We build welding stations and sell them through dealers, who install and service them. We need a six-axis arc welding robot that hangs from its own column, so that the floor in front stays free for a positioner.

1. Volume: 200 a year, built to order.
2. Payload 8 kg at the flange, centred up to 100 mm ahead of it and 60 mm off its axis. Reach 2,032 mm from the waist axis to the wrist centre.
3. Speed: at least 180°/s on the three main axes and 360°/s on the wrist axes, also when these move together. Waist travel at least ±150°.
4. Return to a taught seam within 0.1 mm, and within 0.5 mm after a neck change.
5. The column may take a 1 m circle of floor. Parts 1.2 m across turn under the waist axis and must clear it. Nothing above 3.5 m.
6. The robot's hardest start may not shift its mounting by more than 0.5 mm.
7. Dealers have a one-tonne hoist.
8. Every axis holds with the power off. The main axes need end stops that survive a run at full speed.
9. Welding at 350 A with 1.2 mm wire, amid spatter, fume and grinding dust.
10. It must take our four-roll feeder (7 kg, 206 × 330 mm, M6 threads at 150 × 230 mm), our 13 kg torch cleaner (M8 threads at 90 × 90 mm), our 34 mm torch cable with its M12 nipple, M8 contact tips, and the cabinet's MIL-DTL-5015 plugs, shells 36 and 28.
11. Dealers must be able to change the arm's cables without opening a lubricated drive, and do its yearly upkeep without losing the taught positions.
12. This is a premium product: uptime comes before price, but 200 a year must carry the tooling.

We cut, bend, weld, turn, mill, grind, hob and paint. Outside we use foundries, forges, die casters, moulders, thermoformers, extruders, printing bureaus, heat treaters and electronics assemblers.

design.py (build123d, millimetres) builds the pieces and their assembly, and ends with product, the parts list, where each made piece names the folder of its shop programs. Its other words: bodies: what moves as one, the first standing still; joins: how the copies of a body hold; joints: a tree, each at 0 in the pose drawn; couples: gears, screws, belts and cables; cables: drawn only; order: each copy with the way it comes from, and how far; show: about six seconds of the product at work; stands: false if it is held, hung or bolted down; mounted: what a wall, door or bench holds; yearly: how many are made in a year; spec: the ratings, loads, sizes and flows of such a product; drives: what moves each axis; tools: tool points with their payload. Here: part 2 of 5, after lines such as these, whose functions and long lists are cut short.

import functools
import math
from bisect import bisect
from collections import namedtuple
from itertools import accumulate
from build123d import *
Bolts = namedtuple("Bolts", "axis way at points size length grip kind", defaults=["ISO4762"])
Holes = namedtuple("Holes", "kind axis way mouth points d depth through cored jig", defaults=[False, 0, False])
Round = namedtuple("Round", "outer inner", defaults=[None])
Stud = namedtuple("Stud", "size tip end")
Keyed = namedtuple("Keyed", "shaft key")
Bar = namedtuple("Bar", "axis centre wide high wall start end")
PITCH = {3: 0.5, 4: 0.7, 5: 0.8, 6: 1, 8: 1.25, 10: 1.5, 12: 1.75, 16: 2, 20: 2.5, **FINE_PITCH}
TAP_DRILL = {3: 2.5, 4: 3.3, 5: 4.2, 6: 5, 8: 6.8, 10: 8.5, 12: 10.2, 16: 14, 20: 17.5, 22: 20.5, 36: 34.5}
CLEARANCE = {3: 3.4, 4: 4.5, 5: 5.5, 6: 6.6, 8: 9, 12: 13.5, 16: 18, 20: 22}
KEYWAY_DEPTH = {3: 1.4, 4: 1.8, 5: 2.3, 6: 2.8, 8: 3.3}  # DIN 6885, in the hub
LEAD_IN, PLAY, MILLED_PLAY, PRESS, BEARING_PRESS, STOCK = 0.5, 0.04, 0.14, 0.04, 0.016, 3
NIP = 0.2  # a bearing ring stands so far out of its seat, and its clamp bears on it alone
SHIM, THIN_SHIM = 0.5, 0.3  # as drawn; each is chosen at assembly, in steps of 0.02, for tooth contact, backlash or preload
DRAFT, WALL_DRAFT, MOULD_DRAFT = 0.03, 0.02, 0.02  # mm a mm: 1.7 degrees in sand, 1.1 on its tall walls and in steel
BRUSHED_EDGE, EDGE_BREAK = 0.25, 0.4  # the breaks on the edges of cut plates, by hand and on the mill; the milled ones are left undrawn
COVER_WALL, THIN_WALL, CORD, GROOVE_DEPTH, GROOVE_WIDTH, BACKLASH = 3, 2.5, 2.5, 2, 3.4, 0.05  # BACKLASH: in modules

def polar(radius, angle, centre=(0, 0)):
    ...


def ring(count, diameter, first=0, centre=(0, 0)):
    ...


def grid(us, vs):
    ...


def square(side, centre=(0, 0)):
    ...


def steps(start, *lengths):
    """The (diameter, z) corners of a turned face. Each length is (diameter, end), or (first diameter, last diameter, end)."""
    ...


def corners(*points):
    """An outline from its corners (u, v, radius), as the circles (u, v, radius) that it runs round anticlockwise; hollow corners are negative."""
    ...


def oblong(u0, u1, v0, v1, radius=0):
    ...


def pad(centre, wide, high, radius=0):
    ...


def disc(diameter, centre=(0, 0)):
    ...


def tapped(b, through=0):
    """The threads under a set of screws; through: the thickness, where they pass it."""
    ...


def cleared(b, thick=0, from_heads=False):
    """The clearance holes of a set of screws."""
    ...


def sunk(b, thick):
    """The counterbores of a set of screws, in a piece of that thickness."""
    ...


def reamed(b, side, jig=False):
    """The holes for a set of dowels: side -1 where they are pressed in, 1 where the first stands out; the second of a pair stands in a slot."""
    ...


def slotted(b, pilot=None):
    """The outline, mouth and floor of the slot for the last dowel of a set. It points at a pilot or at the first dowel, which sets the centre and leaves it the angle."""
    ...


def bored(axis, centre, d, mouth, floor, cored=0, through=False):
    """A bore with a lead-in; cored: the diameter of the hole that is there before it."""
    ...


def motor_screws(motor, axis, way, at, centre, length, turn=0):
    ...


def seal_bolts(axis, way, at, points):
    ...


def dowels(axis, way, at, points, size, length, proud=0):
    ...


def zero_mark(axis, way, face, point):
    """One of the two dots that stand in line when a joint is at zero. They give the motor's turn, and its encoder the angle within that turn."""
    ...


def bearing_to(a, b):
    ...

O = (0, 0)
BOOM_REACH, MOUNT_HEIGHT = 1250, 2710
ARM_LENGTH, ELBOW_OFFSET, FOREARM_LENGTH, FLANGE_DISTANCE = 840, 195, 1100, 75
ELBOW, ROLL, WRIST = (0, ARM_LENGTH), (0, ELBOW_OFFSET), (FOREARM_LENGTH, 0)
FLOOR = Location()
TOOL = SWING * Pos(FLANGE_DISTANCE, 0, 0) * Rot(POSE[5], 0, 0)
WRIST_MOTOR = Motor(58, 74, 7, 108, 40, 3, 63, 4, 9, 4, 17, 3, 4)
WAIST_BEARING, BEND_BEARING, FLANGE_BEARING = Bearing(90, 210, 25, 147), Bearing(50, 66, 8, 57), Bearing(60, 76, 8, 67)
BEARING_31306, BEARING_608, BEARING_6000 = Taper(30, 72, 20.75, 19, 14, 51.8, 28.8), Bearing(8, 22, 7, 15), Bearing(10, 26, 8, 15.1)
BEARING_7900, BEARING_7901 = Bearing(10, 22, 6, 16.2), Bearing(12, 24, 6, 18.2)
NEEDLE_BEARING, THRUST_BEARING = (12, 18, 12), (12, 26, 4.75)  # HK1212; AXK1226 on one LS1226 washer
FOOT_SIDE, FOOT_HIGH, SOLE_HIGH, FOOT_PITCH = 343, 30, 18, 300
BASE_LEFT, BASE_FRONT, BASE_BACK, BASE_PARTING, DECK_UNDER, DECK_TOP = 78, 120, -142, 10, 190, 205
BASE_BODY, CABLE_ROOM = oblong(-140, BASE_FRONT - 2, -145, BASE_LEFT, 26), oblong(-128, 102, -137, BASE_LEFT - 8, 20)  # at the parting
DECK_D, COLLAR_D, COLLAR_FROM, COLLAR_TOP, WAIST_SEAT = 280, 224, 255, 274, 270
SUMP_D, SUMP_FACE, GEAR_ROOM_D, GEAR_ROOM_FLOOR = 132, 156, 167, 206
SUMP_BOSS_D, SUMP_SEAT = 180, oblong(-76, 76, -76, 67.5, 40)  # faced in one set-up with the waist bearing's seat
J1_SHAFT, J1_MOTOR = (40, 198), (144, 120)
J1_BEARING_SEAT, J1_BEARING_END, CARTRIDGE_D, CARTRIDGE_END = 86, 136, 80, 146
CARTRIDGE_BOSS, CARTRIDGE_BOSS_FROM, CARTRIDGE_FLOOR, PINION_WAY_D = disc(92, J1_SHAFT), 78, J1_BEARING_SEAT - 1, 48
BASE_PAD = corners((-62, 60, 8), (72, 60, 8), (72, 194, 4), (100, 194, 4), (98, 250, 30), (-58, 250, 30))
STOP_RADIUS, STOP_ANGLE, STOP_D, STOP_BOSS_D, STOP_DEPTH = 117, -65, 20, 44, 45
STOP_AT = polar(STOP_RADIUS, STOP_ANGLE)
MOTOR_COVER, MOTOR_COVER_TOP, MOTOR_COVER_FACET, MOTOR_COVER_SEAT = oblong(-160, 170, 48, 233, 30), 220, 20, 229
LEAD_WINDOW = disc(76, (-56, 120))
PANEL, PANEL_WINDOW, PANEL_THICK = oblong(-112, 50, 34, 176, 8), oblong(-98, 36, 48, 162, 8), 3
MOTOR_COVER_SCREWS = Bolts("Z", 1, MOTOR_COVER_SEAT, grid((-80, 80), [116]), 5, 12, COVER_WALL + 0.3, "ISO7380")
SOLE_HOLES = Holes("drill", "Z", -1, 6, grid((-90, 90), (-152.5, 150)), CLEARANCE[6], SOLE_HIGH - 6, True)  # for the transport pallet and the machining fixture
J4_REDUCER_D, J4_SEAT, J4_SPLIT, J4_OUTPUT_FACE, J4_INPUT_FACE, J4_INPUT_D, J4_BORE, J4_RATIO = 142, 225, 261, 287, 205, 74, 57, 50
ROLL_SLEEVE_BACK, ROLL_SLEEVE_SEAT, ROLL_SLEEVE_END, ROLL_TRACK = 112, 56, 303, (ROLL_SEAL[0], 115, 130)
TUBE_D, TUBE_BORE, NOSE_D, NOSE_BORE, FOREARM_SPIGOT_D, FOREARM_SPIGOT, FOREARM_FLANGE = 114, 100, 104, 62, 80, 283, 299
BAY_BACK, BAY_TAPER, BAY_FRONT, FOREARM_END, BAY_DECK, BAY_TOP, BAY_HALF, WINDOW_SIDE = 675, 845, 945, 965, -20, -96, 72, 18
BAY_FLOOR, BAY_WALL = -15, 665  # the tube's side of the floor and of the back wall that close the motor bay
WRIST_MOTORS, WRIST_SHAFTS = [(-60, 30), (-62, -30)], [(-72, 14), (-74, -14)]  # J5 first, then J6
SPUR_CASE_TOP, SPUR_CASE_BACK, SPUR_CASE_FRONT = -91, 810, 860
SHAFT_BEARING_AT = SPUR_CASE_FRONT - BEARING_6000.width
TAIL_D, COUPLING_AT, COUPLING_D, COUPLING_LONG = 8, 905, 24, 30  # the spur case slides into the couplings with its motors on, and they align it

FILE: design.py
# Each wrist pinion runs in two needle bearings, the front one right behind its head. Its collar lies between two thrust bearings: the front shim sets the mesh, the rear one the preload
THRUST_BUSH_END, PINION_COLLAR, PINION_SEAT, PINION_SEAL = 975, 6, 1056, (12, 19, 5)
COLLAR_BACK = THRUST_BUSH_END + SHIM + THRUST_BEARING[2]
THRUST_SEAT = COLLAR_BACK + PINION_COLLAR + THRUST_BEARING[2] + SHIM
PINION_STACK = {  # where the pieces round each pinion begin, from the rear
    "Thrust bush": [0], "Thrust shim": [THRUST_BUSH_END, THRUST_SEAT - SHIM], "Thrust bearing": [THRUST_BUSH_END + SHIM, COLLAR_BACK + PINION_COLLAR],
    "Needle bearing": [THRUST_SEAT + 1, PINION_SEAT - 0.5 - NEEDLE_BEARING[2]],
}
THRUST_BUSH = Round(steps(FOREARM_END, (THRUST_BEARING[1], THRUST_BUSH_END)), steps(FOREARM_END, (PINION_SEAL[1], FOREARM_END + PINION_SEAL[2]), (13, THRUST_BUSH_END)))
PINION_JOURNAL = NEEDLE_BEARING[0] - 0.004  # ground to h5: the needles run on it
PINION_SHANK = [(TAIL_D - 0.01, BAY_FRONT - 4), (TAIL_D - 0.01, PINION_JOURNAL, BAY_FRONT), (PINION_JOURNAL, COLLAR_BACK), (25, COLLAR_BACK + PINION_COLLAR), (PINION_JOURNAL, 1060)]
J5_HYPOID_PINION, J6_HYPOID_PINION = (Round(steps(COUPLING_AT + 0.5, *PINION_SHANK, (11.8, tip))) for tip in (1074, 1079))
WRIST_D, WRIST_OUTSIDE, WRIST_INSIDE, WRIST_PARTING, WRIST_ROOM_D, BEND_FACE = 104, -91, -42, -65, 86, -57
WRIST_BODY = [(950, -31, 20), (*WRIST, 48), (950, 31, 20)]
WRIST_ROOT, WRIST_ROOT_INSIDE = oblong(930, 1010, -46, 46, 14), -30
BEND_SEAT, WRIST_ROOM_FLOOR = BEND_FACE + BEND_BEARING.width, BEND_FACE + NIP
# Lip seals outside the J5 and J6 bearings keep grease in and grit out; they bear 0.3 bar, twice what the closed rooms reach when warm
BEND_SEAL, FLANGE_SEAL = (55, 63, 5), (70, 78, 5)
BEND_SEAL_FLOOR = WRIST_INSIDE - BEND_SEAL[2]
BEND_CLAMP = Round(steps(0, (WRIST_ROOM_D - 0.4, 3)), steps(0, (61, 3)))
WRIST_CAP = Round(steps(-7, (WRIST_ROOM_D - PLAY, 0), (100, 4), (84, 64, 9)), steps(-7, (72, -3), (BEARING_7900.outside + 0.01, 2.5), (18, 6.8), (0, 9)))  # it carries the cross shaft's outer bearing
WRIST_CAP_GROOVE = -5.2
# These lie along the J5 axis, counted outward from the wrist centre
J5_RING_FACE, J5_RING_WEB = THIN_SHIM - BEND_FACE, 62
J5_HUB_FACE = J5_RING_FACE + NIP
J5_RING = Round(steps(J5_RING_FACE, (56, 60.5), (82, 66)), steps(J5_RING_FACE, (BEND_BEARING.bore + 0.1, J5_HUB_FACE + NIP), (30, J5_RING_WEB), (58, 66)))
CROSS_BEARING, CAP_BEARING, MITRE_HUB_END = 45, 87.5, 42.5
CROSS_BEARING_END, CAP_BEARING_END = CROSS_BEARING + BEARING_7901.width, CAP_BEARING + BEARING_7900.width
# Both gears are keyed to the cross shaft. The mitre gear is also pressed on, and the ring gear is bonded with retaining compound once its shims are chosen
MITRE_SEAT, TWIST_SEAT, MITRE_PRESS = Keyed(16, 5), Keyed(BEARING_7901.bore, 4), 0.03
CROSS_KEYS = {"Mitre key": (MITRE_SEAT, 29.5, 41.5), "Twist key": (TWIST_SEAT, 64, 84)}
J6_RING = Round(steps(CROSS_BEARING_END + THIN_SHIM, (18, 52.5), (22, 80), (70, 86.8), (20, CAP_BEARING - THIN_SHIM)), steps(CROSS_BEARING_END + THIN_SHIM, (TWIST_SEAT.shaft + 0.02, CAP_BEARING - THIN_SHIM)))
CROSS_SHAFT = Round(steps(28, (MITRE_SEAT.shaft + MITRE_PRESS, MITRE_HUB_END), (18, CROSS_BEARING - THIN_SHIM), (TWIST_SEAT.shaft, 86.5), (BEARING_7900.bore, CAP_BEARING_END - 0.5)))
CROSS_THREAD = Holes("tap", "Z", 1, CROSS_SHAFT.outer[-1][1], [O], 4, 10)
MITRE_MODULE, MITRE_TEETH, MITRE_TOE, MITRE_FACE, MITRE_WEB, HOLLOW_MITRE_FACE, MITRE_BACK, MITRE_ROOM_D = 1.5, 44, 0.83, 27.5, 31, 29, 35.5, 72
MITRE_GAP = ((1.2, 1.34), (0, 0.79), (-1.25, 0.41))  # height and half width of a tooth gap, in modules: a lapped pair, shimmed to 0.02 to 0.03 of backlash
SWING_R, SWING_OUTSIDE, SWING_INSIDE, SWING_RING_BACK, RETAINER_BACK, RETAINER_FRONT = 46, -41, -26, 38, 58, 66
SWING_FRONT = RETAINER_BACK - NIP
SWING_CHEEK = [(0, 0, SWING_R), (SWING_FRONT, -SWING_R, 0), (SWING_FRONT, SWING_R, 0)]
SWING_EDGE = 6
SWING_RING = [(0, 0, SWING_R), *((SWING_OUTSIDE + SWING_EDGE, side * (SWING_R - SWING_EDGE), SWING_EDGE) for side in (1, -1))]
SWING_HUB = steps(-SWING_OUTSIDE - 2, (BEND_BEARING.bore, J5_HUB_FACE), (30 - PLAY, J5_RING_WEB))
BEND_TRACK = Round(steps(-SWING_OUTSIDE, (BEND_SEAL[0], -BEND_SEAT)), steps(-SWING_OUTSIDE, (BEND_BEARING.bore - PRESS, -BEND_SEAT)))  # also the shoulder of the J5 bearing
FLANGE_SEAT, PASSAGE_D = RETAINER_BACK - FLANGE_BEARING.width, 45
FLANGE_BACK = FLANGE_SEAT - THIN_SHIM - NIP - FLANGE_DISTANCE
HOOD_BACK, HOOD_FLOOR, HOOD_WALL, HOOD_SEAL = 17, 23, 3, (50, 58, 4)
HOOD_SEAL_FLOOR, HOOD_BOSS_D, HOOD_BOSS_FILLET = HOOD_FLOOR - HOOD_SEAL[2], 61, 5
HOOD_SLEEVE = (PASSAGE_D, HOOD_SEAL[0], 20)  # the hood's lip seal runs on a bearing ring that is pressed into the hollow gear, and has the passage's bore
HOOD_SLEEVE_END = HOOD_SEAL_FLOOR + 0.5 + HOOD_SLEEVE[2]
HOOD_SOLE = [SWING_CHEEK[0], (SWING_RING_BACK, -SWING_R, 0), (SWING_RING_BACK, SWING_R, 0)]
HOOD_RIM = [SWING_RING[0], (SWING_INSIDE, SWING_R, 0), (SWING_INSIDE, -SWING_R, 0)]
HOOD_BOSS_FEET = [(SWING_INSIDE - HOOD_BOSS_FILLET, side * 17.5, -HOOD_BOSS_FILLET) for side in (1, -1)]
HOOD_END = [*HOOD_RIM[:2], HOOD_BOSS_FEET[0], *disc(HOOD_BOSS_D), HOOD_BOSS_FEET[1], HOOD_RIM[2]]  # the seal's boss dips into the driving gear's dished face
FLANGE_TRACK, FLANGE_SEAL_FLOOR = (FLANGE_SEAL[0], -16, 0), RETAINER_FRONT - FLANGE_SEAL[2]
TOOL_FLANGE = Round(steps(FLANGE_BACK, (FLANGE_BEARING.bore, RETAINER_BACK - FLANGE_DISTANCE), (65, FLANGE_TRACK[1]), (FLANGE_SEAL[0], 0)), steps(FLANGE_BACK, (PASSAGE_D, 0)))  # pilot bore 45 H7
SHIMS = {  # bore, outside, thickness
    "Waist pinion shim": (30.1, 42, SHIM), "Thrust shim": (18, 26, SHIM), "Bend shim": (50.1, 56, THIN_SHIM), "Cross shim": (12.1, 18, THIN_SHIM), "Cap shim": (10.1, 16, THIN_SHIM),
    "Flange shim": (60.1, 66, THIN_SHIM),
}

J4_OUTPUT_SCREWS = Bolts("X", 1, J4_OUTPUT_FACE, ring(8, 128, 22.5), 5, 20, FOREARM_FLANGE - J4_OUTPUT_FACE)
WRIST_SCREWS = Bolts("X", -1, FOREARM_END, grid((-42, -77), (-35, 35)), 6, 30, FOREARM_END - BAY_FRONT)
WRIST_DOWELS = dowels("X", -1, FOREARM_END, grid([-44], (-18, 18)), 4, 12)
SPUR_CASE_SCREWS = Bolts("Y", -1, BAY_DECK, grid([848], (-42, 42)), 6, 60, 48)
J5_MOTOR_SCREWS, J6_MOTOR_SCREWS = (motor_screws(WRIST_MOTOR, "X", -1, SPUR_CASE_BACK, centre, 16) for centre in WRIST_MOTORS)
BAY_COVER_SCREWS = Bolts("Y", -1, BAY_DECK, [*grid((706, 790), (-67, 67)), *grid([905], (-55, 55))], 4, 12, THIN_WALL)
BEND_CLAMP_SCREWS = Bolts("Y", -1, WRIST_ROOM_FLOOR, ring(6, 76, 0, WRIST), 3, 10, 3 + NIP, "ISO10642")
WRIST_CAP_SCREWS = Bolts("Y", -1, WRIST_OUTSIDE, ring(6, 93, 0, WRIST), 3, 10, 4, "ISO7380")
WRIST_PLUG = seal_bolts("Y", -1, WRIST_OUTSIDE - 9, [polar(22, 0, WRIST)])
J5_RING_SCREWS = Bolts("Y", -1, -J5_HUB_FACE, ring(6, 40), 4, 14, J5_RING_WEB - J5_HUB_FACE)
J5_RING_DOWELS = dowels("Y", -1, -J5_HUB_FACE, ring(2, 40, 90), 4, 12, J5_RING_SCREWS.grip)
RETAINER_SCREWS = Bolts("X", 1, SWING_FRONT, ring(6, 85, 30), 3, 16, RETAINER_FRONT - SWING_FRONT)
HOOD_SCREWS = Bolts("Y", 1, SWING_INSIDE, [polar(41, a) for a in (85, 148, 212, 275)], 3, 10, HOOD_WALL, "ISO7380")
HOOD_RIM_SCREWS = Bolts("X", -1, SWING_RING_BACK, [polar(41, a) for a in (-110, -50, 50, 110)], 3, 30, SWING_RING_BACK - HOOD_BACK)
HOOD_DOWEL, HOOD_PLUG = dowels("X", -1, SWING_RING_BACK, [polar(41, 15)], 4, 8), seal_bolts("Y", 1, SWING_R - 1, [(29, 0)])
MITRE_SCREWS = Bolts("Z", 1, FLANGE_BACK, ring(6, 53.5, 30), 3, 25, 18)
MITRE_THREADS = tapped(MITRE_SCREWS._replace(at=FLANGE_DISTANCE + FLANGE_BACK - NIP))
FLANGE_SCREWS = Bolts("Z", 1, 0, ring(6, 62), 4, 12, 5.5)  # their heads lie 2.5 under the live side of the insulator
FLANGE_DOWEL = dowels("Z", 1, 0, [polar(31, 15)], 4, 12)
TUBE_SIDE, TUBE_PLUG = Rot(20, 0, 0), seal_bolts("Y", 1, TUBE_D / 2, [(700, 0)])
TUBE_THREAD = tapped(TUBE_PLUG, 8)
FLOOR_PLUGS, FLOOR_BOSS_D = seal_bolts("Y", 1, BAY_FLOOR + 1, grid([930], (-17, 17))), 12
FLOOR_PLUG_SEATS = Holes("counterbore", "Y", 1, FLOOR_PLUGS.at + STOCK, FLOOR_PLUGS.points, FLOOR_BOSS_D + 2, STOCK)  # their bosses are spot-faced
FOREARM_MARK, WRIST_MARK = zero_mark("Z", 1, J4_REDUCER_D / 2, (J4_OUTPUT_FACE + 5, 0)), zero_mark("Z", 1, WRIST_D / 2, (FOREARM_LENGTH, WRIST_INSIDE - 4))
SWING_MARKS, FLANGE_MARK = [zero_mark("Z", 1, SWING_R, point) for point in ((0, -32), (SWING_FRONT - 14, 0))], zero_mark("Y", 1, 35, (0, -5))
FOREARM_HOLES = [
    bored("X", O, ROLL_SLEEVE_SEAT, FOREARM_SPIGOT, ROLL_SLEEVE_END, 50), cleared(J4_OUTPUT_SCREWS, 15),
    Holes("drill", "X", 1, FOREARM_END, WRIST_SHAFTS, 16, 23, True), cleared(WRIST_SCREWS, 23), reamed(WRIST_DOWELS, 1),
    tapped(SPUR_CASE_SCREWS), tapped(BAY_COVER_SCREWS), Holes("tap", "Y", -1, BAY_DECK, FLOOR_PLUGS.points, 6, FLOOR_PLUGS.at - BAY_DECK, True), FLOOR_PLUG_SEATS,
]
SPUR_CASE_HOLES = [
    bored("X", WRIST_MOTORS, WRIST_MOTOR.pilot, SPUR_CASE_BACK, 834),
    bored("X", WRIST_SHAFTS, BEARING_6000.outside - BEARING_PRESS, SPUR_CASE_FRONT, SHAFT_BEARING_AT), Holes("counterbore", "X", 1, SHAFT_BEARING_AT, WRIST_SHAFTS, 24.8, 33),
    tapped(J5_MOTOR_SCREWS), tapped(J6_MOTOR_SCREWS), cleared(SPUR_CASE_SCREWS), sunk(SPUR_CASE_SCREWS, BAY_DECK - SPUR_CASE_TOP),
]
NEEDLE_SEATS = bored("X", WRIST_SHAFTS, NEEDLE_BEARING[1] - 2 * BEARING_PRESS, THRUST_SEAT, PINION_SEAT)
PINION_HOLES = Holes("drill", "X", -1, PINION_SEAT, WRIST_SHAFTS, 13, 8, True)
WRIST_HOLES = [
    bored("Y", WRIST, WRIST_ROOM_D, WRIST_OUTSIDE, WRIST_ROOM_FLOOR, 54), bored("Y", WRIST, BEND_BEARING.outside, WRIST_ROOM_FLOOR, BEND_SEAT, 54),
    bored("Y", WRIST, 60, BEND_SEAT, BEND_SEAL_FLOOR, 54, True), bored("Y", WRIST, BEND_SEAL[1], WRIST_INSIDE, BEND_SEAL_FLOOR, 54),
    bored("X", WRIST_SHAFTS, THRUST_BEARING[1] + PLAY, FOREARM_END, THRUST_SEAT),
    tapped(WRIST_SCREWS), reamed(WRIST_DOWELS, -1), tapped(WRIST_CAP_SCREWS), Holes("tap", "Y", 1, WRIST_INSIDE, BEND_CLAMP_SCREWS.points, 3, WRIST_INSIDE - WRIST_ROOM_FLOOR, True),
]
SWING_HOLES = [
    bored("X", O, FLANGE_BEARING.outside, SWING_FRONT, FLANGE_SEAT), bored("X", O, MITRE_ROOM_D - 1, FLANGE_SEAT, 25),
    bored("Y", O, MITRE_ROOM_D, SWING_INSIDE, -MITRE_BACK - 1), bored("Y", O, 30, -MITRE_BACK - 1, -MITRE_HUB_END - 0.5),
    bored("Y", O, BEARING_7901.outside - BEARING_PRESS, -J5_RING_WEB, -CROSS_BEARING), bored("Y", O, 20, -CROSS_BEARING, -MITRE_HUB_END, through=True),
    tapped(J5_RING_SCREWS), reamed(J5_RING_DOWELS, -1), tapped(RETAINER_SCREWS), tapped(HOOD_SCREWS),
]
SWING_JIG_HOLES = [tapped(HOOD_RIM_SCREWS), reamed(HOOD_DOWEL, -1, jig=True), *SWING_MARKS]
HOOD_HOLES = [
    bored("X", O, HOOD_SEAL[1], HOOD_FLOOR, HOOD_SEAL_FLOOR), bored("X", O, PASSAGE_D, HOOD_SEAL_FLOOR, HOOD_BACK, through=True),
    cleared(HOOD_SCREWS), cleared(HOOD_RIM_SCREWS), reamed(HOOD_DOWEL, 1),
    Holes("counterbore", "Y", 1, SWING_R, HOOD_PLUG.points, 12, SWING_R - HOOD_PLUG.at), tapped(HOOD_PLUG, 10),
]
RETAINER_HOLES = [bored("X", O, FLANGE_SEAL[1], RETAINER_FRONT, FLANGE_SEAL_FLOOR), bored("X", O, 71, FLANGE_SEAL_FLOOR, RETAINER_BACK, through=True),
                  cleared(RETAINER_SCREWS._replace(at=RETAINER_BACK), RETAINER_FRONT - RETAINER_BACK)]
FLANGE_HOLES = [sunk(MITRE_SCREWS, -FLANGE_BACK), cleared(MITRE_SCREWS, from_heads=True), tapped(FLANGE_SCREWS), reamed(FLANGE_DOWEL, -1)]
BEND_CLAMP_HOLES = [Holes("drill", "Z", 1, 3, ring(6, 76), CLEARANCE[3], 3, True), Holes("countersink", "Z", 1, 3, ring(6, 76), 6.72, 3.36)]
WRIST_CAP_HOLES = [Holes("drill", "Z", 1, 4, ring(6, 93), CLEARANCE[3], 4, True), Holes("tap", "Z", 1, 9, [(22, 0)], 6, 12, True)]

# ---------------------------------------------------------------- torch

INSULATOR_FACE, SENSOR_FLANGE, SENSOR_FACE, BRACKET_FOOT, BRACKET_WIDE = 12, 34, 82, 104, 30
INSULATOR = Round(steps(-4, (PASSAGE_D - PLAY, 0), (78, INSULATOR_FACE)), steps(-4, (20, INSULATOR_FACE)))
TORCH_ON_TOOL = Pos(90, 0, 120) * Rot(0, 105, 0)  # z runs along the torch, x toward the bracket
TORCH = TOOL * TORCH_ON_TOOL
TORCH_D, SADDLE_FROM, SADDLE_TO, SADDLE_TAIL = 38, 118, 138, (26, 57)

# The current runs from the cable's nipple through core, plug, neck and tip holder. A liner, a ring and a sleeve insulate them from body, nut and jacket
CORE_BACK, CORE_D, CORE_HEAD, CONTACT_D, CONTACT_FACE, PLUG_D, PLUG_FROM = 60, 22, 138, 28, 146, 16, 128
LINER_OUTSIDE, LINER_HEAD_D, LINER_HEAD, HANDLE_SEAT, HANDLE_END, BODY_END, NUT_LIP = 26, 32, 134, 35, 95, 160, 168
HANDLE = Round(steps(0, (42, 50, 14), (50, 44, HANDLE_END)), steps(0, (HANDLE_SEAT + 0.1, HANDLE_END)))  # it slides back over the cable, and bares the nipple's hexagon
NECK_D, NECK_WALL, NECK_START, NECK_STRAIGHT, NECK_RADIUS, NECK_BEND, NECK_END = 12, 2.5, 152, 333, 60, 30, 32
NECK_BORE, JACKET_D, JACKET_WALL, SLEEVE_FROM, JACKET_FROM, HOLDER_SOCKET = NECK_D - 2 * NECK_WALL, 18, 1, 164, 167, 10
BODY_THREAD, NUT_THREAD = Stud(36, BODY_END, 147), Holes("tap", "Z", -1, 148, [O], 36, 15)
TORCH_BODY = Round(steps(CORE_BACK + 4, (HANDLE_SEAT, HANDLE_END), (TORCH_D, SADDLE_FROM - 6), (42, SADDLE_FROM), (TORCH_D - PLAY, 144), (BODY_THREAD.size, BODY_END)),
                   steps(CORE_BACK + 4, (LINER_OUTSIDE, LINER_HEAD), (LINER_HEAD_D, BODY_END)))  # its collar stops on the saddle
TORCH_LINER = Round(steps(CORE_BACK, (LINER_OUTSIDE - 0.1, LINER_HEAD), (LINER_HEAD_D - 0.1, BODY_END)), steps(CORE_BACK, (CORE_D, CORE_HEAD), (CONTACT_D + 0.1, BODY_END)))
TORCH_CORE = Round(steps(CORE_BACK, (CORE_D + 2 * PRESS, CORE_HEAD), (CONTACT_D, CONTACT_FACE)), steps(CORE_BACK, (TAP_DRILL[12], PLUG_FROM - 1), (PLUG_D, CONTACT_FACE)))
CORE_KNURL, CORE_THREAD = (TORCH_CORE.outer[0][0], 100, 120), Holes("tap", "Z", -1, CORE_BACK, [O], 12, 18)
NIPPLE_THREAD, NIPPLE_MOUTH, PLUG_GROOVE = Stud(12, 75, CORE_BACK), 25, 138
NECK_PLUG = Round(steps(PLUG_FROM, (PLUG_D - PLAY, CONTACT_FACE), (CONTACT_D, NECK_START), (JACKET_D, SLEEVE_FROM)),
                  steps(PLUG_FROM, (11, NECK_BORE, PLUG_FROM + 7.5), (NECK_BORE, NECK_START), (NECK_D, SLEEVE_FROM)))  # a cone of 30 degrees leads the wire liner in
NECK_RING = Round(steps(NECK_START, (CONTACT_D, BODY_END + 1), (LINER_HEAD_D, NUT_LIP), (24, 182)), steps(NECK_START, (JACKET_D + 0.1, 182)))
NECK_NUT = Round(steps(NUT_THREAD.mouth, (41, 168), (41, 32, 174)), steps(NUT_THREAD.mouth, (TAP_DRILL[36], NUT_LIP), (24.2, 174)))
NOSE = TORCH * Pos(NECK_RADIUS, 0, NECK_START + NECK_STRAIGHT) * Rot(0, NECK_BEND, 0) * Pos(-NECK_RADIUS, 0, NECK_END)
TIP_SEAT, BUSH_SEAT, BUSH_END, NOZZLE_SEAT, NOZZLE_END, NOZZLE_D, LINER_D, WIRE_D = 50, 5, 27, 8, 74, 26, 4, 1.2
TIP_THREAD, HOLDER_THREAD = Holes("tap", "Z", 1, TIP_SEAT, [O], 8, 10), Stud(14, BUSH_END, BUSH_SEAT + 2)
TIP_HOLDER = Round(steps(-HOLDER_SOCKET, (17, BUSH_SEAT), (HOLDER_THREAD.size, BUSH_END), (12.6, TIP_SEAT)),
                   steps(-HOLDER_SOCKET, (NECK_D + 0.1, 0), (8.4, TAP_DRILL[8], 3), (TAP_DRILL[8], TIP_SEAT)))  # its mouth is wider than the neck's bore, and its way has no step
GAS_HOLE = Holes("drill", "X", 1, 6.5, [(0, 33)], 3, 13, True)  # 24 mm2 round the liner, 14 mm2 out
BUSH_INSIDE, BUSH_OUTSIDE = Holes("tap", "Z", 1, BUSH_END, [O], HOLDER_THREAD.size, BUSH_END - NOZZLE_SEAT), Stud(22, BUSH_END, NOZZLE_SEAT)
NOZZLE_BUSH = Round(steps(-HOLDER_SOCKET - 5, (21, NOZZLE_D, -6), (NOZZLE_D, NOZZLE_SEAT), (BUSH_OUTSIDE.size, BUSH_END)),
                    steps(-HOLDER_SOCKET - 5, (17.2, BUSH_SEAT), (14.4, NOZZLE_SEAT), (BUSH_INSIDE.d, BUSH_END)))
NOZZLE = Round(steps(NOZZLE_SEAT, (NOZZLE_D, 58), (NOZZLE_D, 19, NOZZLE_END)), steps(NOZZLE_SEAT, (TAP_DRILL[22], 58), (TAP_DRILL[22], 15, NOZZLE_END)))
NOZZLE_THREAD = Holes("tap", "Z", -1, NOZZLE_SEAT, [O], BUSH_OUTSIDE.size, 22, True)
BRACKET_END = [(p.X, p.Z, 0) for p in ((TORCH_ON_TOOL * Pos(x, 0, SADDLE_FROM)).position for x in SADDLE_TAIL)]
BRACKET = corners((SENSOR_FACE, -38, 3), (BRACKET_FOOT, -38, 3), (BRACKET_FOOT, 56, 12), BRACKET_END[1], BRACKET_END[0], (120, 85, 30), (SENSOR_FACE, 72, 14))
SADDLE_SIDE = [(-36, 12, 3), (-23, 12, 8), (-11, 24, 20), (12, 24, 20), (22, 15, 8), (SADDLE_TAIL[1], 15, 4)]
SADDLE, SADDLE_SLIT = corners(*SADDLE_SIDE, *((x, -y, r) for x, y, r in SADDLE_SIDE[::-1])), 2

SENSOR_SCREWS = Bolts("Z", 1, INSULATOR_FACE, ring(6, 66, 30), 4, 25, 16)
BRACKET_SCREWS = Bolts("X", 1, SENSOR_FACE, grid((-8, 8), (-16, 16)), 5, 25, 16)
SADDLE_SCREWS = Bolts("Z", 1, SADDLE_FROM, grid((34, 49), [0]), 5, 30, SADDLE_TO - SADDLE_FROM)
PINCH_SCREW = Bolts("Y", 1, -SADDLE_SLIT / 2, [(-29, 128)], 5, 25, 13)
# Dowels at each joint, the body's collar and key, and a pin in the neck's contact face bring the wire back to its tool point
SENSOR_DOWEL, BRACKET_DOWELS = dowels("Z", 1, INSULATOR_FACE, [polar(24, 90)], 4, 8), dowels("X", 1, SENSOR_FACE, ring(2, 40, 90), 4, 12)
SADDLE_DOWELS, NECK_PIN = dowels("Z", 1, SADDLE_FROM, [(31, 10), (52, -10)], 4, 12), dowels("Z", 1, CONTACT_FACE, [(11, 0)], 3, 8)
TORCH_KEY, TORCH_KEYWAY = dowels("X", 1, TORCH_D / 2, [(0, SADDLE_FROM + 8)], 4, 8, 2.5), TORCH_D / 2 + 3
HANDLE_SCREWS = [Bolts("Y", way, way * HANDLE_SEAT / 2, [(0, 80)], 4, 8, 4, "ISO7380") for way in (1, -1)]
SENSOR_LEAD_HOLE = Holes("drill", "Y", 1, 25, [(0, 40)], 5, 9, True)
HANDLE_HOLES = [*(h for b in HANDLE_SCREWS for h in (sunk(b, 6), Holes("drill", "Y", b.way, b.at + b.way * b.grip, b.points, CLEARANCE[4], 5, True))), SENSOR_LEAD_HOLE]
BODY_HOLES = [*(tapped(b, 5) for b in HANDLE_SCREWS), Holes("ream", "X", 1, TORCH_KEY.at, TORCH_KEY.points, TORCH_KEY.size, 7, True)]
PLUG_PIN_SLOT = slotted(NECK_PIN, O)[0]  # it points at the plug, which centres the neck
INSULATOR_HOLES = [sunk(FLANGE_SCREWS, INSULATOR_FACE), cleared(FLANGE_SCREWS, from_heads=True), tapped(SENSOR_SCREWS, INSULATOR_FACE), reamed(SENSOR_DOWEL, -1),
                   Holes("ream", "Z", 1, INSULATOR_FACE, FLANGE_DOWEL.points, 4, INSULATOR_FACE, True)]
BRACKET_HOLES = [sunk(BRACKET_SCREWS, BRACKET_FOOT - SENSOR_FACE), cleared(BRACKET_SCREWS, from_heads=True),
                 Holes("ream", "X", 1, BRACKET_FOOT, BRACKET_DOWELS.points[:1], 4, BRACKET_FOOT - SENSOR_FACE, True)]
BRACKET_END_HOLES = [tapped(SADDLE_SCREWS), reamed(SADDLE_DOWELS, -1, jig=True)]
SADDLE_HOLES = [bored("Z", O, TORCH_D, SADDLE_TO, SADDLE_FROM, through=True), cleared(SADDLE_SCREWS, from_heads=True), cleared(PINCH_SCREW, from_heads=True), tapped(PINCH_SCREW, 11),
                Holes("ream", "Z", 1, SADDLE_TO, SADDLE_DOWELS.points[:1], 4, SADDLE_TO - SADDLE_FROM, True)]

# ---------------------------------------------------------------- column, boom and welding equipment

COLUMN_D, COLUMN_WALL, COLUMN_FOOT_D, COLUMN_FOOT, COLUMN_HOLE = 480, 12, 900, 80, 300
HEAD_D, HEAD_THICK, HEAD_FACE = 720, 40, 2700
COLUMN_TOP, BOOM_UNDER = HEAD_FACE - HEAD_THICK, HEAD_FACE + HEAD_THICK
GUSSETS, GUSSET_THICK = range(0, 360, 60), 20
FOOT_GUSSET = corners((15, 0, 0), (190, 0, 0), (190, 25, 0), (45, 490, 0), (0, 490, 0), (0, 15, 0))
HEAD_GUSSET = corners((15, 0, 0), (110, 0, 0), (110, -20, 0), (20, -150, 0), (0, -150, 0), (0, -15, 0))
BOOM_FRONT, END_PLATE_THICK, END_PLATE_HALF, BOOM_TOP = -1470, 15, 215, 3040
BOOM = Bar("Y", (0, (BOOM_UNDER + BOOM_TOP) / 2), 250, BOOM_TOP - BOOM_UNDER, 10, BOOM_FRONT + END_PLATE_THICK, 300)
END_PLATE = corners((-END_PLATE_HALF, MOUNT_HEIGHT, 2), (END_PLATE_HALF, MOUNT_HEIGHT, 2), (END_PLATE_HALF, BOOM_TOP - 20, 2), (END_PLATE_HALF - 20, BOOM_TOP, 2), (-END_PLATE_HALF, BOOM_TOP, 2))
LIGHT_PLATE = 8
BOOM_CAP, BOOM_CAP_HOLE = pad(BOOM.centre, BOOM.wide - 10, BOOM.high - 10, 15), 100
BOOM_RIB, RIB_PLACES = corners((25, 0, 0), (185, 0, 0), (185, 235, 0), (150, 270, 0), (0, 270, 0), (0, 25, 0)), (-155, 155)
MOUNT_PLATE = oblong(-END_PLATE_HALF, END_PLATE_HALF, BOOM.start + BOOM_REACH, -BOOM.start - BOOM_REACH, 2)
POST_D, POST_WALL, SOCKET_OUTSIDE, SOCKET_LONG, SOCKET_FLOOR = 20, 3, 33, 100, 20
POST_SOCKET = Round(steps(0, (SOCKET_OUTSIDE, SOCKET_LONG)), steps(0, (17.5, SOCKET_FLOOR), (POST_D + 0.3, SOCKET_LONG)))
JIB_PLATE = oblong(-48, 80, 2746, 2842, 4)
JIB_FOOT, JIB_SWING, JIB_RISE, JIB_RADIUS, JIB_BEND, JIB_LONG = (70, BOOM_FRONT - LIGHT_PLATE - SOCKET_OUTSIDE / 2, 2742), -46, 85, 50, 86, 525
JIB = Pos(*JIB_FOOT) * Rot(0, 0, JIB_SWING) * Pos(0, 0, SOCKET_FLOOR)
EYE_D, EYE_HOLE, EYE_THICK, EYE_PITCH = 26, 14, 4, 130
JIB_EYE = [(0, 0, EYE_D / 2), (EYE_D / 2, EYE_D / 2, 0), (-EYE_D / 2, EYE_D / 2, 0)]
JIB_TIP = JIB * Pos(JIB_RADIUS, 0, JIB_RISE) * Rot(0, JIB_BEND - 90, 0) * Pos(JIB_LONG, 0, JIB_RADIUS)
JIB_EYES = [JIB_TIP * Pos(-20 - k * EYE_PITCH, 0, -(POST_D + EYE_D) / 2) for k in range(3)]
HANGER = Pos(JIB_EYES[0].position) * Rot(0, 0, JIB_SWING + 90)
LINK_RADIUS, LINK_TOP, LINK_BOTTOM = 13, -16.75, -100
BALANCER = corners((-18, -200, 10), (18, -200, 10), (50, -262, 24), (30, -350, 10), (-30, -350, 10), (-50, -262, 24))
BALANCER_PANEL = corners((-26, -232, 8), (26, -232, 8), (40, -264, 16), (27, -320, 8), (-27, -320, 8), (-40, -264, 16))
SADDLE_DROP, SADDLE_SLOPE, TORCH_CABLE_D = 440, 35, 34
GUIDE_FOOT, GUIDE_POST_LONG = (-275, -BOOM_REACH, 2778), 346
GUIDE_ARM = Bar("X", (-BOOM_REACH, 2795), 25, 25, 2, GUIDE_FOOT[0] + SOCKET_OUTSIDE / 2, -BOOM.wide / 2)
BOW_RADIUS, BOW_LEAN, BOW_BEFORE, BOW_ANGLE = 470, 8, 29, 64
GUIDE_POST = Pos(*GUIDE_FOOT) * Pos(0, 0, SOCKET_FLOOR)
BOW = GUIDE_POST * Pos(0, 0, GUIDE_POST_LONG) * Rot(0, -BOW_LEAN, 0) * Pos(0, 0, POST_D / 2 - BOW_RADIUS) * Rot(0, -BOW_BEFORE, 0) * Pos(0, 0, BOW_RADIUS)
SHELF_TOP, SHELF_THICK, SHELF_LIP, SHELF_FRONT, SHELF_BACK, SHELF_END, PAD_THICK = 2430, 4, 42, -1420, -1090, -470, 10
SHELF_ROOT, SHELF_BEND = -END_PLATE_HALF - LIGHT_PLATE, 6
FEEDER_HANGER = oblong(SHELF_FRONT - 10, SHELF_BACK + 10, SHELF_TOP - SHELF_LIP - 4, BOOM_UNDER - 6, 6)
HANGER_WINDOW = oblong(SHELF_FRONT + 35, SHELF_BACK - 35, SHELF_TOP + 50, MOUNT_HEIGHT - 30, 20)
SHELF_GUSSET, SHELF_GUSSET_AT = corners((-330, SHELF_TOP - SHELF_THICK, 0), (SHELF_ROOT, SHELF_TOP - SHELF_THICK, 0), (SHELF_ROOT, 2370, 20), (-255, 2285, 10)), SHELF_BACK - 32
FEEDER_PAD = oblong(-465, -262, SHELF_FRONT + 10, SHELF_BACK - 10, 8)
FEEDER_FLOOR = SHELF_TOP + PAD_THICK
FEEDER_OUTLET, FEEDER_KNOBS = (-440, 2600), grid((-440, -295), [2472])
CLEANER_Y, CLEANER_FLOOR = -220, 1808
CLEANER_POST = Bar("Z", (-232, CLEANER_Y), 60, 60, 3, 1750, 2490)
CLEANER_ARM = Bar("X", (CLEANER_Y, 1775), 50, 50, 3, -632, -262)
CLEANER_WEB_EDGE = -math.sqrt((COLUMN_D / 2) ** 2 - (CLEANER_Y + LIGHT_PLATE / 2) ** 2)
CLEANER_WEB = corners((-202, 1885, 0), (-130, 1930, 0), (CLEANER_WEB_EDGE, 1930, 0), (CLEANER_WEB_EDGE, 2490, 0), (-202, 2490, 0))
CLEANER_GUSSET = corners((-445, 1800, 0), (-262, 1800, 0), (-262, 1905, 0), (-300, 1905, 0), (-445, 1843, 0))
CLEANER_SEAT = oblong(-630, -500, CLEANER_Y - 65, CLEANER_Y + 65, 6)

ANCHORS = Bolts("Z", 1, 0, ring(12, 800, 15), 20, 110, COLUMN_FOOT)  # only what stands above the floor is drawn; they are bonded 170 deep
JACK_SCREW = Bolts("Z", 1, COLUMN_FOOT, [(0, -330)], 20, 260, 180, "ISO4017")
HEAD_BOLTS = Bolts("Z", 1, HEAD_FACE, [polar(325, a + half) for half in (0, 180) for a in (-45, -15, 15, 45)], 20, 70, HEAD_THICK, "ISO4017")
HEAD_DOWELS = dowels("Z", 1, HEAD_FACE, ring(2, 650, 30), 12, 30, 12)
JIB_SCREWS = Bolts("Y", -1, BOOM_FRONT, grid((-34, 20), (2760, 2828)), 8, 20, LIGHT_PLATE, "ISO4017")
POST_SCREW = Bolts("X", 1, SOCKET_OUTSIDE / 2, [(0, 65)], 8, 45, 13, "ISO4017")
POST_HOLE = Holes("drill", "X", 1, POST_D / 2, [(0, POST_SCREW.points[0][1] - SOCKET_FLOOR)], 8.1, POST_D, True)  # the bolt passes both walls of post and socket
JIB_SCREW_SIDE = -90
JIB_KEY, GUIDE_KEY = Rot(0, 0, JIB_SCREW_SIDE - JIB_SWING), Rot(0, 0, 180)
BOW_HOLES = Holes("drill", "Y", -1, -POST_D / 2, [polar(BOW_RADIUS, 180 - a, (BOW_RADIUS, 0)) for a in range(2, BOW_ANGLE, 20)], 6, POST_D, True)  # for cable ties
FEEDER_BUSH_HOLE, FEEDER_BUSH_COLLAR, FEEDER_WASHER = 9.4, 2, (6.4, 12, 1.6)  # a shoulder bush keeps each screw off the earthed shelf
FEEDER_BUSH = Round(steps(0.2 - SHELF_THICK, (FEEDER_BUSH_HOLE - 0.4, 0), (16, FEEDER_BUSH_COLLAR)), steps(0.2 - SHELF_THICK, (6.2, FEEDER_BUSH_COLLAR)))
FEEDER_SCREWS = Bolts("Z", -1, FEEDER_FLOOR, grid((-440, -290), (SHELF_FRONT + 50, SHELF_BACK - 50)), 6, 30, PAD_THICK + SHELF_THICK + FEEDER_BUSH_COLLAR + FEEDER_WASHER[2])
SHELF_HOLES = [disc(FEEDER_BUSH_HOLE, point) for point in FEEDER_SCREWS.points]
FEEDER_DRIVE_SCREWS = Bolts("Y", -1, SHELF_FRONT + 60, grid((-395, -289), (2543, 2622)), 5, 35, 25)
FEEDER_LID_SCREWS = Bolts("Z", 1, 2665, grid([-360], (SHELF_FRONT + 80, SHELF_FRONT + 160)), 5, 12, 4, "ISO7380")  # through the fixed leaf of its hinge
REAMER_SCREWS = Bolts("X", -1, -628, grid((CLEANER_Y - 26, CLEANER_Y + 26), [2126]), 6, 60, 48)
CUTTER_SCREWS = Bolts("X", 1, -502, grid((CLEANER_Y - 22, CLEANER_Y + 22), [2070]), 6, 60, 48)
BOTTLE_SCREWS = Bolts("X", -1, -628, grid((CLEANER_Y - 54, CLEANER_Y - 28), [2002]), 5, 12, 3, "ISO7380")
CLEANER_SCREWS = Bolts("Z", -1, CLEANER_FLOOR, grid((-610, -520), (CLEANER_Y - 45, CLEANER_Y + 45)), 8, 20, LIGHT_PLATE, "ISO4017")
FEEDER_THREADS = [tapped(b) for b in (FEEDER_SCREWS, FEEDER_DRIVE_SCREWS, FEEDER_LID_SCREWS)]
CLEANER_THREADS = [tapped(b) for b in (CLEANER_SCREWS, REAMER_SCREWS, CUTTER_SCREWS, BOTTLE_SCREWS)]

# ---------------------------------------------------------------- features

CUT, KEEP = Mode.SUBTRACT, Mode.INTERSECT


def spot(axis, point, level):
    u, v = point
    return Vector({"X": (level, u, v), "Y": (u, level, v), "Z": (u, v, level)}[axis])


def along(axis, way=1, point=O, level=0, turn=0):
    """The place of a piece whose z runs along an axis, and whose x is turned that far from the first direction across it."""
    return Plane(spot(axis, point, level), spot(axis, polar(1, turn), 0), spot(axis, O, way)).location


def sketch(axis, level, circles, grow=0):
    """The face inside an outline that runs round these circles, moved outward by grow."""
    circles = [(u, v, r + grow) for u, v, r in circles]
    if len(circles) == 1:
        return Face(Wire.make_circle(circles[0][2], Plane(along(axis, 1, circles[0][:2], level, 10))))
    pairs = list(zip(circles, circles[1:] + circles[:1]))
    normals = [bearing_to(a, b) - math.degrees(math.acos((a[2] - b[2]) / math.dist(a[:2], b[:2]))) for a, b in pairs]
    edges = []
    for (a, b), before, after in zip(pairs, normals[-1:] + normals, normals):
        sweep_angle = (after - before) % 360 - 360 * (a[2] < 0)
        if abs(a[2]) > 1e-6:
            edges.append(Edge.make_three_point_arc(*(spot(axis, polar(a[2], before + sweep_angle * k, a), level) for k in (0, 0.5, 1))))
        edges.append(Edge.make_line(*(spot(axis, polar(c[2], after, c), level) for c in (a, b))))
    return Face(Wire(edges))


def prism(axis, circles, start, end, mode=Mode.ADD, grow=0):
    extrude(sketch(axis, start, circles, grow), amount=abs(end - start), dir=spot(axis, O, math.copysign(1, end - start)), mode=mode)


def tapered(axis, circles, levels, first_edge=0, last_edge=0):
    """A body through an outline at several (level, grow), with its two end edges rounded."""
    with BuildPart() as p:
        loft([sketch(axis, level, circles, grow) for level, grow in levels], ruled=True)
        for (level, _), radius in ((levels[0], first_edge), (levels[-1], last_edge)):
            if radius:
                fillet(rim(p, axis, level), radius)
    return p.part


def drafted(axis, circles, start, end, parting, first_edge=0, last_edge=0, grow=0, slope=DRAFT):
    """A cast body that has its outline at the parting and draft away from it."""
    levels = (start, parting, end) if min(start, end) < parting < max(start, end) else (start, end)
    return tapered(axis, circles, [(level, grow - slope * abs(level - parting)) for level in levels], first_edge, last_edge)


def arc_slot(arc, start, end):
    with BuildSketch(Plane.XY.offset(start)) as s:
        SlotArc(Edge.make_three_point_arc(*(polar(arc.radius, angle) for angle in (arc.first, (arc.first + arc.last) / 2, arc.last))), arc.wide)
    extrude(s.sketch, amount=end - start, dir=(0, 0, 1), mode=CUT)


def rim(builder, axis, level):
    return [e for e in builder.edges() if all(abs(getattr(e @ t, axis) - level) < 1e-4 for t in (0, 0.4, 1))]


def creases(builder, parting):
    """The edges off a cover's parting at which two faces meet at an angle."""
    normals, open_edges = {}, rim(builder, "Y", parting)
    for face in builder.faces():
        for edge in face.edges():
            normals.setdefault(edge, []).append(face.normal_at(edge @ 0.5))
    return [edge for edge, sides in normals.items() if edge not in open_edges and sides[0].get_angle(sides[-1]) > 10]


def half_section(profile, lead=LEAD_IN):
    """The (radius, z) corners of a turned piece, up its outside and back down its bore, with a chamfer on each square outer edge."""
    inner = profile.inner or [(0, profile.outer[0][1]), (0, profile.outer[-1][1])]
    plain = [Vector(d / 2, z) for d, z in profile.outer + inner[::-1]]
    points = []
    for before, p, after in zip(plain[-1:] + plain, plain, plain[1:] + plain[:1]):
        back, on = before - p, after - p
        size = min(lead, back.length / 4, on.length / 4)
        if p.X and size > 0.15 and on.normalized().cross(back.normalized()).Z > 0.999:
            points += [p + back.normalized() * size, p + on.normalized() * size]
        else:
            points.append(p)
    return [(p.X, p.Y) for p in points]


def revolved(points, place=FLOOR):
    """The solid of a (radius, z) outline about the z of a place."""
    return Solid.revolve(Face(Wire.make_polygon([(r, 0, z) for r, z in points])), 360, Axis.Z).moved(place)


def turn(profile, place=FLOOR, mode=Mode.ADD, lead=LEAD_IN):
    outline = Face(Wire.make_polygon([(r, 0, z) for r, z in half_section(profile, lead)]))
    revolve(outline.moved(place), Axis.Z.located(place), mode=mode)


def hole_outline(h):
    """The (radius, z) outline of a hole whose mouth is at z = 0. A blind thread or reamed hole is drilled on below its end; in a jig, the reamer goes down to the twist drill's point."""
    r, floor = h.d / 2, -h.depth
    if h.kind == "countersink":
        return [(0, 0), (r, 0), (0, floor)]
    wall = [(r + LEAD_IN, 0), (r, -LEAD_IN), (r, floor)] if h.kind == "bore" else [(r, 0), (r, floor)]
    if h.jig:
        return [(0, 0), (r, 0), (r, floor - 1), (r - 0.1, floor - 1), (0, floor - 1 - (r - 0.1) * math.tan(math.radians(31)))]
    if h.kind in ("tap", "ream") and not h.through:
        pilot, more = (TAP_DRILL[h.d] / 2, 2 * PITCH[h.d]) if h.kind == "tap" else (r - 0.1, 1)
        return [(0, 0), *wall, (pilot, floor), (pilot, floor - more), (0, floor - more - pilot * math.tan(math.radians(20)))]
    return [(0, 0), *wall, (0, floor)]


def drill(*sets, place=FLOOR):
    for h in sets:
        add([revolved(hole_outline(h), place * along(h.axis, h.way, p, h.mouth, 25)) for p in h.points], mode=CUT)


def dowel_slot(b, pilot=None):
    outline, mouth, floor = slotted(b, pilot)
    prism(b.axis, outline, mouth, floor, CUT)
    add(tapered(b.axis, outline, [(mouth, LEAD_IN), (mouth + b.way * LEAD_IN, 0)]), mode=CUT)


def groove(diameter, start, place=FLOOR):
    """An O-ring's groove in a spigot."""
    end = start + GROOVE_WIDTH
    turn(Round(steps(start, (diameter + 1, end)), steps(start, (diameter - 2 * GROOVE_DEPTH, end))), place, CUT, 0)


def cut_teeth(gear):
    """Involute teeth of 20 degrees, the first on +x."""
    m, count = gear.module, gear.teeth
    pitch, pressure = m * count / 2, math.radians(20)
    base, root, tip = pitch * math.cos(pressure), pitch - 1.25 * m, pitch + 1.1 * m

    def flank(radius, side):
        roll = math.acos(min(base / radius, 1))
        half_tooth = (math.pi / 2 - BACKLASH) / count + math.tan(pressure) - pressure - math.tan(roll) + roll
        return Vector(*polar(radius, 180 / count + side * (180 / count - math.degrees(half_tooth))), gear.start)

    low = max(base, root)
    edges = [Edge.make_three_point_arc(*(flank(r, side) for r in (low, (low + tip) / 2, tip))) for side in (-1, 1)]
    edges += [Edge.make_line(flank(root, -1), flank(root, 1)), Edge.make_line(flank(tip, 1), flank(tip, -1).rotate(Axis.Z, 360 / count))]
    edges += [Edge.make_line(flank(root, side), flank(low, side)) for side in (-1, 1) if low > root]
    toothed = Wire([edge.rotate(Axis.Z, 360 * k / count) for k in range(count) for edge in edges])
    extrude(Face(sketch("Z", gear.start, disc(2 * tip + 2)).outer_wire(), [toothed]), amount=gear.end - gear.start, dir=(0, 0, 1), mode=CUT)


def keyway_reach(motor):
    return motor.shaft / 2 + KEYWAY_DEPTH[motor.key]


def keyway(motor, start, end):
    prism("Z", oblong(0, keyway_reach(motor), -motor.key / 2, motor.key / 2), start, end, CUT)


def key(motor, start, end):
    prism("Z", oblong(0, keyway_reach(motor) - 0.2, 0.01 - motor.key / 2, motor.key / 2 - 0.01), start, end)


def key_floor(seat):
    """How far from its shaft's axis a DIN 6885 key lies; the 8 mm key is 7 high, and smaller ones are square."""
    return keyway_reach(seat) - 0.3 - min(seat.key, 7)


def key_outline(seat, start, end):
    return [(0, z, seat.key / 2) for z in (start + seat.key / 2, end - seat.key / 2)]


def make_key(seat, start, end):
    """A round-ended key, lying in the +x side of its shaft."""
    return plate("X", key_outline(seat, start, end), key_floor(seat), min(seat.key, 7))


def hexagon(across_flats):
    return [(*p, 0) for p in ring(6, across_flats / math.cos(math.pi / 6))]


def plate(axis, circles, start, thick, holes=(), windows=()):
    with BuildPart() as p:
        prism(axis, circles, start, start + thick)
        for window in windows:
            prism(axis, window, start, start + thick, CUT)
        drill(*holes)
    return p.part


def brushed_plate(axis, circles, start, thick, windows=()):
    with BuildPart() as p:
        add(plate(axis, circles, start, thick, windows=windows))
        chamfer(rim(p, axis, start) + rim(p, axis, start + thick), BRUSHED_EDGE)
    return p.part


def washer(bore, outside, thick):
    return plate("Z", disc(outside), 0, thick, windows=[disc(bore)])


def turned(profile, holes=(), lead=LEAD_IN):
    with BuildPart() as p:
        turn(profile, lead=lead)
        drill(*holes)
    return p.part


def box_tube(bar):
    outline = pad(bar.centre, bar.wide, bar.high, 2 * bar.wall)
    with BuildPart() as p:
        prism(bar.axis, outline, bar.start, bar.end)
        prism(bar.axis, outline, bar.start, bar.end, CUT, -bar.wall)
    return p.part


def bent_tube(diameter, wall, first, radius, angle, last):
    """A tube that rises along z and bends toward +x."""
    arc = [Vector(radius - radius * math.cos(a), 0, first + radius * math.sin(a)) for a in (0, math.radians(angle / 2), math.radians(angle))]
    heading = Vector(math.sin(math.radians(angle)), 0, math.cos(math.radians(angle)))
    with BuildPart() as p:
        with BuildLine() as path:
            if first:
                Line((0, 0, 0), arc[0])
            ThreePointArc(*arc)
            if last:
                Line(arc[2], arc[2] + heading * last)
        with BuildSketch():
            Circle(diameter / 2)
            Circle(diameter / 2 - wall, mode=CUT)
        sweep(path=path.wire())
    return p.part


def face_off(axis, circles, level, way):
    """Takes a casting's stock off a face."""
    prism(axis, circles, level, level + way * (STOCK + 2), CUT)


# ---------------------------------------------------------------- sculpted bodies


def cross_section(x, y0, y1, z0, z1, n, mid, slope, side):
    """The outline across X at x: y0 to y1 wide at height mid, z0 to z1 high. n: 2 an ellipse, 3 full, 6 nearly square; (above, below) if they differ. Both halves lean in from mid by slope, the draft."""
    y, half, edges = (y0 + y1) / 2, (y1 - y0) / 2, []
    for high, power in zip((z1 - mid, z0 - mid), n if isinstance(n, tuple) else (n, n)):
        if abs(high) < 1e-6:
            edges.append(Edge.make_line((x, y1, mid), (x, y0, mid)))
            continue
        lean = min(slope * abs(high), 0.6 * half)
        turns = [k * math.pi / 400 for k in range(401)]
        rise = [abs(math.sin(t)) ** (2 / power) if 0 < k < 400 else 0 for k, t in enumerate(turns)]
        fine = [Vector(x, y + (half - lean * r) * math.copysign(abs(math.cos(t)) ** (2 / power), math.cos(t)), mid + high * r) for t, r in zip(turns, rise)]
        run = [0, *accumulate((b - a).length for a, b in zip(fine, fine[1:]))]
        spots = [(bisect(run, s := run[-1] * k / 12) - 1, s) for k in range(1, 12)]
        points = [fine[0], *(fine[i] + (fine[i + 1] - fine[i]) * ((s - run[i]) / (run[i + 1] - run[i])) for i, s in spots), fine[-1]]
        ways = [Vector(0, -lean, way * high).normalized() * (run[-1] / 12) for way in (1, -1)]
        edges.append(Edge.make_spline(points, ways, parameters=list(range(13)), scale=False))
    return Wire([edges[side < 0], Edge.make_line((x, y0, mid), (x, y1, mid))] if side else edges)


def rounded(s, depth, how):
    """Rows that close the end s over depth: a "dome", a barrel about "y" or "z" (which narrows at its tip, for draft), or "flat" with an edge of that radius."""
    x, y0, y1, z0, z1, n, mid = s
    y, out = (y0 + y1) / 2, []
    for f in (0.12, 0.2, 0.3, 0.4, 0.5, 0.6, 0.7, 0.8, 0.87, 0.93, 0.97, 0.99, 1):
        fy, fz = {"dome": (f, f), "y": (1, f), "z": (f, 1 - (1 - f) ** 4 * 1.3), "flat": (1, 1)}[how]
        edge = abs(depth) * (1 - f) * (how == "flat")
        out.append((x + depth * (1 - math.sqrt(1 - f * f)), y + (y0 - y) * fy + edge, y + (y1 - y) * fy - edge, mid + (z0 - mid) * fz + edge, mid + (z1 - mid) * fz - edge, n, mid))
    return out


def even(rows):
    """Rows at even steps, on curves that pass through the given ones and never overshoot them: a loft through uneven sections bulges."""
    flat = [(*r[:5], *(r[5] if isinstance(r[5], tuple) else (r[5], r[5])), r[6]) for r in rows]
    steps = [math.hypot(b[0] - a[0], max(abs(v - u) for u, v in zip(a[1:5], b[1:5]))) for a, b in zip(flat, flat[1:])]
    rates = [[(v - u) / h for u, v in zip(a, b)] for a, b, h in zip(flat, flat[1:], steps)]
    slopes = [rates[0], *([2 * p * q / (p + q) if p * q > 0 else 0 for p, q in zip(a, b)] for a, b in zip(rates, rates[1:])), rates[-1]]
    out, count = [], min(max(round(sum(steps) / 15), 20), 40)
    for i in range(count):
        s, k = i * sum(steps) / (count - 1), 0
        while k < len(steps) - 1 and s > steps[k]:
            s, k = s - steps[k], k + 1
        t, h = s / steps[k], steps[k]
        r = [(1 + 2 * t) * (1 - t) ** 2 * a + t * (1 - t) ** 2 * h * p + t * t * (3 - 2 * t) * b + t * t * (t - 1) * h * q for a, b, p, q in zip(flat[k], flat[k + 1], slopes[k], slopes[k + 1])]
        out.append((*r[:5], (r[5], r[6]), r[7]))
    return out


def laid(rows, wall, start, end, past):
    rows = [(*r[:5], r[5] if len(r) > 5 else 2.5, r[6] if len(r) > 6 else (r[3] + r[4]) / 2) for r in rows]
    if wall:
        slope = lambda k, i: (rows[min(k + 1, len(rows) - 1)][i] - rows[max(k - 1, 0)][i]) / (rows[min(k + 1, len(rows) - 1)][0] - rows[max(k - 1, 0)][0])
        rows = [(r[0], *(r[i] + wall * math.hypot(1, slope(k, i)) * (1 if i % 2 else -1) for i in range(1, 5)), *r[5:]) for k, r in enumerate(rows)]
    for way, how in ((1, start), (-1, end)):
        first, rest = (rows[0], rows[1:]) if way > 0 else (rows[-1], rows[-2::-1])
        first = (first[0] + way * (wall if how else -past * bool(wall)), *first[1:])
        rows = ((rounded(first, way * max(how[0] - wall, 1), how[1]) if how else [first]) + rest)[::way]
    return even(rows)


def body(rows, wall=0.0, start=None, end=None, side=0, past=1.0, draft=1.5, at=Plane.XY):
    """A smooth solid along X through rows (x, y0, y1, z0, z1, n, mid); n and mid may be left off; mid = z0 (a flat bottom) is for solid bodies with square or dome ends only.
    start, end: (depth, "dome", "y", "z" or "flat") closes that end inside the first or last x, round or with an edge radius, and the next row lies further in than depth; None cuts it square and leaves it open.
    With wall: the room inside, which runs past an open end. side: 1 or -1 gives only what lies above or below mid; a room then reaches 1 past it, so that a half shell is the one less the other. at: where X, Y and Z lie."""
    rows = [(*r[:6], r[6] - side * bool(wall)) for r in laid(rows, wall, start, end, past)]
    near = [(rows[max(k - 1, 0)], rows[min(k + 1, len(rows) - 1)]) for k in range(len(rows))]
    steep = [min(math.hypot(1, max(abs(b[1] - a[1]), abs(b[2] - a[2])) / (b[0] - a[0])), 4) for a, b in near]
    return Solid.make_loft([at * cross_section(*r, math.tan(math.radians(draft)) * s, side) for r, s in zip(rows, steep)])

# ---------------------------------------------------------------- base and J1


@functools.cache
def base_skin():
    """The base as cast, before it is cored."""
    with BuildPart() as p:
        turn(Round(steps(DECK_UNDER, (DECK_D, DECK_D - 2, DECK_TOP + 6), (DECK_D - 2, COLLAR_D + 2, COLLAR_FROM), (COLLAR_D + 2, COLLAR_D, COLLAR_TOP + STOCK))), lead=0)
        add(drafted("Z", oblong(-200, BASE_FRONT - 3, -200, 200, 10), DECK_UNDER, COLLAR_TOP + STOCK, BASE_PARTING, slope=WALL_DRAFT), mode=KEEP)
        add(drafted("Z", BASE_BODY, SOLE_HIGH - 2, DECK_TOP - 2, BASE_PARTING, last_edge=10, slope=WALL_DRAFT))
        add(drafted("X", BASE_PAD, 60, BASE_FRONT + STOCK, 60, grow=2))
        add(drafted("X", CARTRIDGE_BOSS, CARTRIDGE_BOSS_FROM, BASE_FRONT + STOCK, CARTRIDGE_BOSS_FROM, grow=1.3))
        add(drafted("X", PANEL, BASE_BACK - STOCK, -130, -130, grow=0.5))
        add(drafted("Z", disc(STOP_BOSS_D, STOP_AT), DECK_UNDER + 4, COLLAR_TOP + STOCK, DECK_UNDER + 4, grow=2.5))
        for point in MOTOR_COVER_SCREWS.points:
            add(drafted("Z", disc(16, point), DECK_UNDER, MOTOR_COVER_SEAT, DECK_UNDER))
        add(drafted("Z", pad(O, FOOT_SIDE - 16, FOOT_SIDE - 16, 20), -STOCK, SOLE_HIGH, BASE_PARTING, last_edge=4))
        for point in square(FOOT_SIDE - 46):
            add(drafted("Z", pad(point, 46, 46, 8), -STOCK, FOOT_HIGH + STOCK, BASE_PARTING))
        for point in SOLE_HOLES.points:
            add(drafted("Z", disc(14, point), -STOCK, SOLE_HOLES.mouth, -STOCK), mode=CUT)
    return p.part


@functools.cache
def base_rooms():
    """The cable room, which the mounting plate closes; the gear room above it; the pinion's way; and the windows for the connector plate and the J1 leads."""
    with BuildPart() as cables:
        add(drafted("Z", CABLE_ROOM, -STOCK, DECK_UNDER, BASE_PARTING, last_edge=4, slope=WALL_DRAFT))
        add(drafted("Z", disc(SUMP_BOSS_D), SUMP_FACE - STOCK, DECK_TOP, DECK_TOP, grow=1.5), mode=CUT)
        prism("X", disc(76, J1_SHAFT), 40, BASE_FRONT, CUT)
        prism("X", CARTRIDGE_BOSS, CARTRIDGE_BOSS_FROM, BASE_FRONT, CUT)
    gears = turned(Round(steps(SUMP_FACE - STOCK, (SUMP_D - 2 * STOCK, GEAR_ROOM_FLOOR + STOCK), (GEAR_ROOM_D - 2 * STOCK, COLLAR_TOP + STOCK))), lead=0)
    pinion = along("X", 1, J1_SHAFT) * turned(Round(steps(46 + STOCK, (PINION_WAY_D - 2 * STOCK, CARTRIDGE_FLOOR + STOCK), (CARTRIDGE_D - 2 * STOCK, BASE_FRONT + STOCK))), lead=0)
    windows = drafted("X", PANEL_WINDOW, BASE_BACK - STOCK, -110, BASE_BACK - STOCK), drafted("Y", LEAD_WINDOW, BASE_LEFT - 16, BASE_LEFT, BASE_LEFT)
    return [cables.part, gears, pinion - gears, *(window - cables.part for window in windows)]
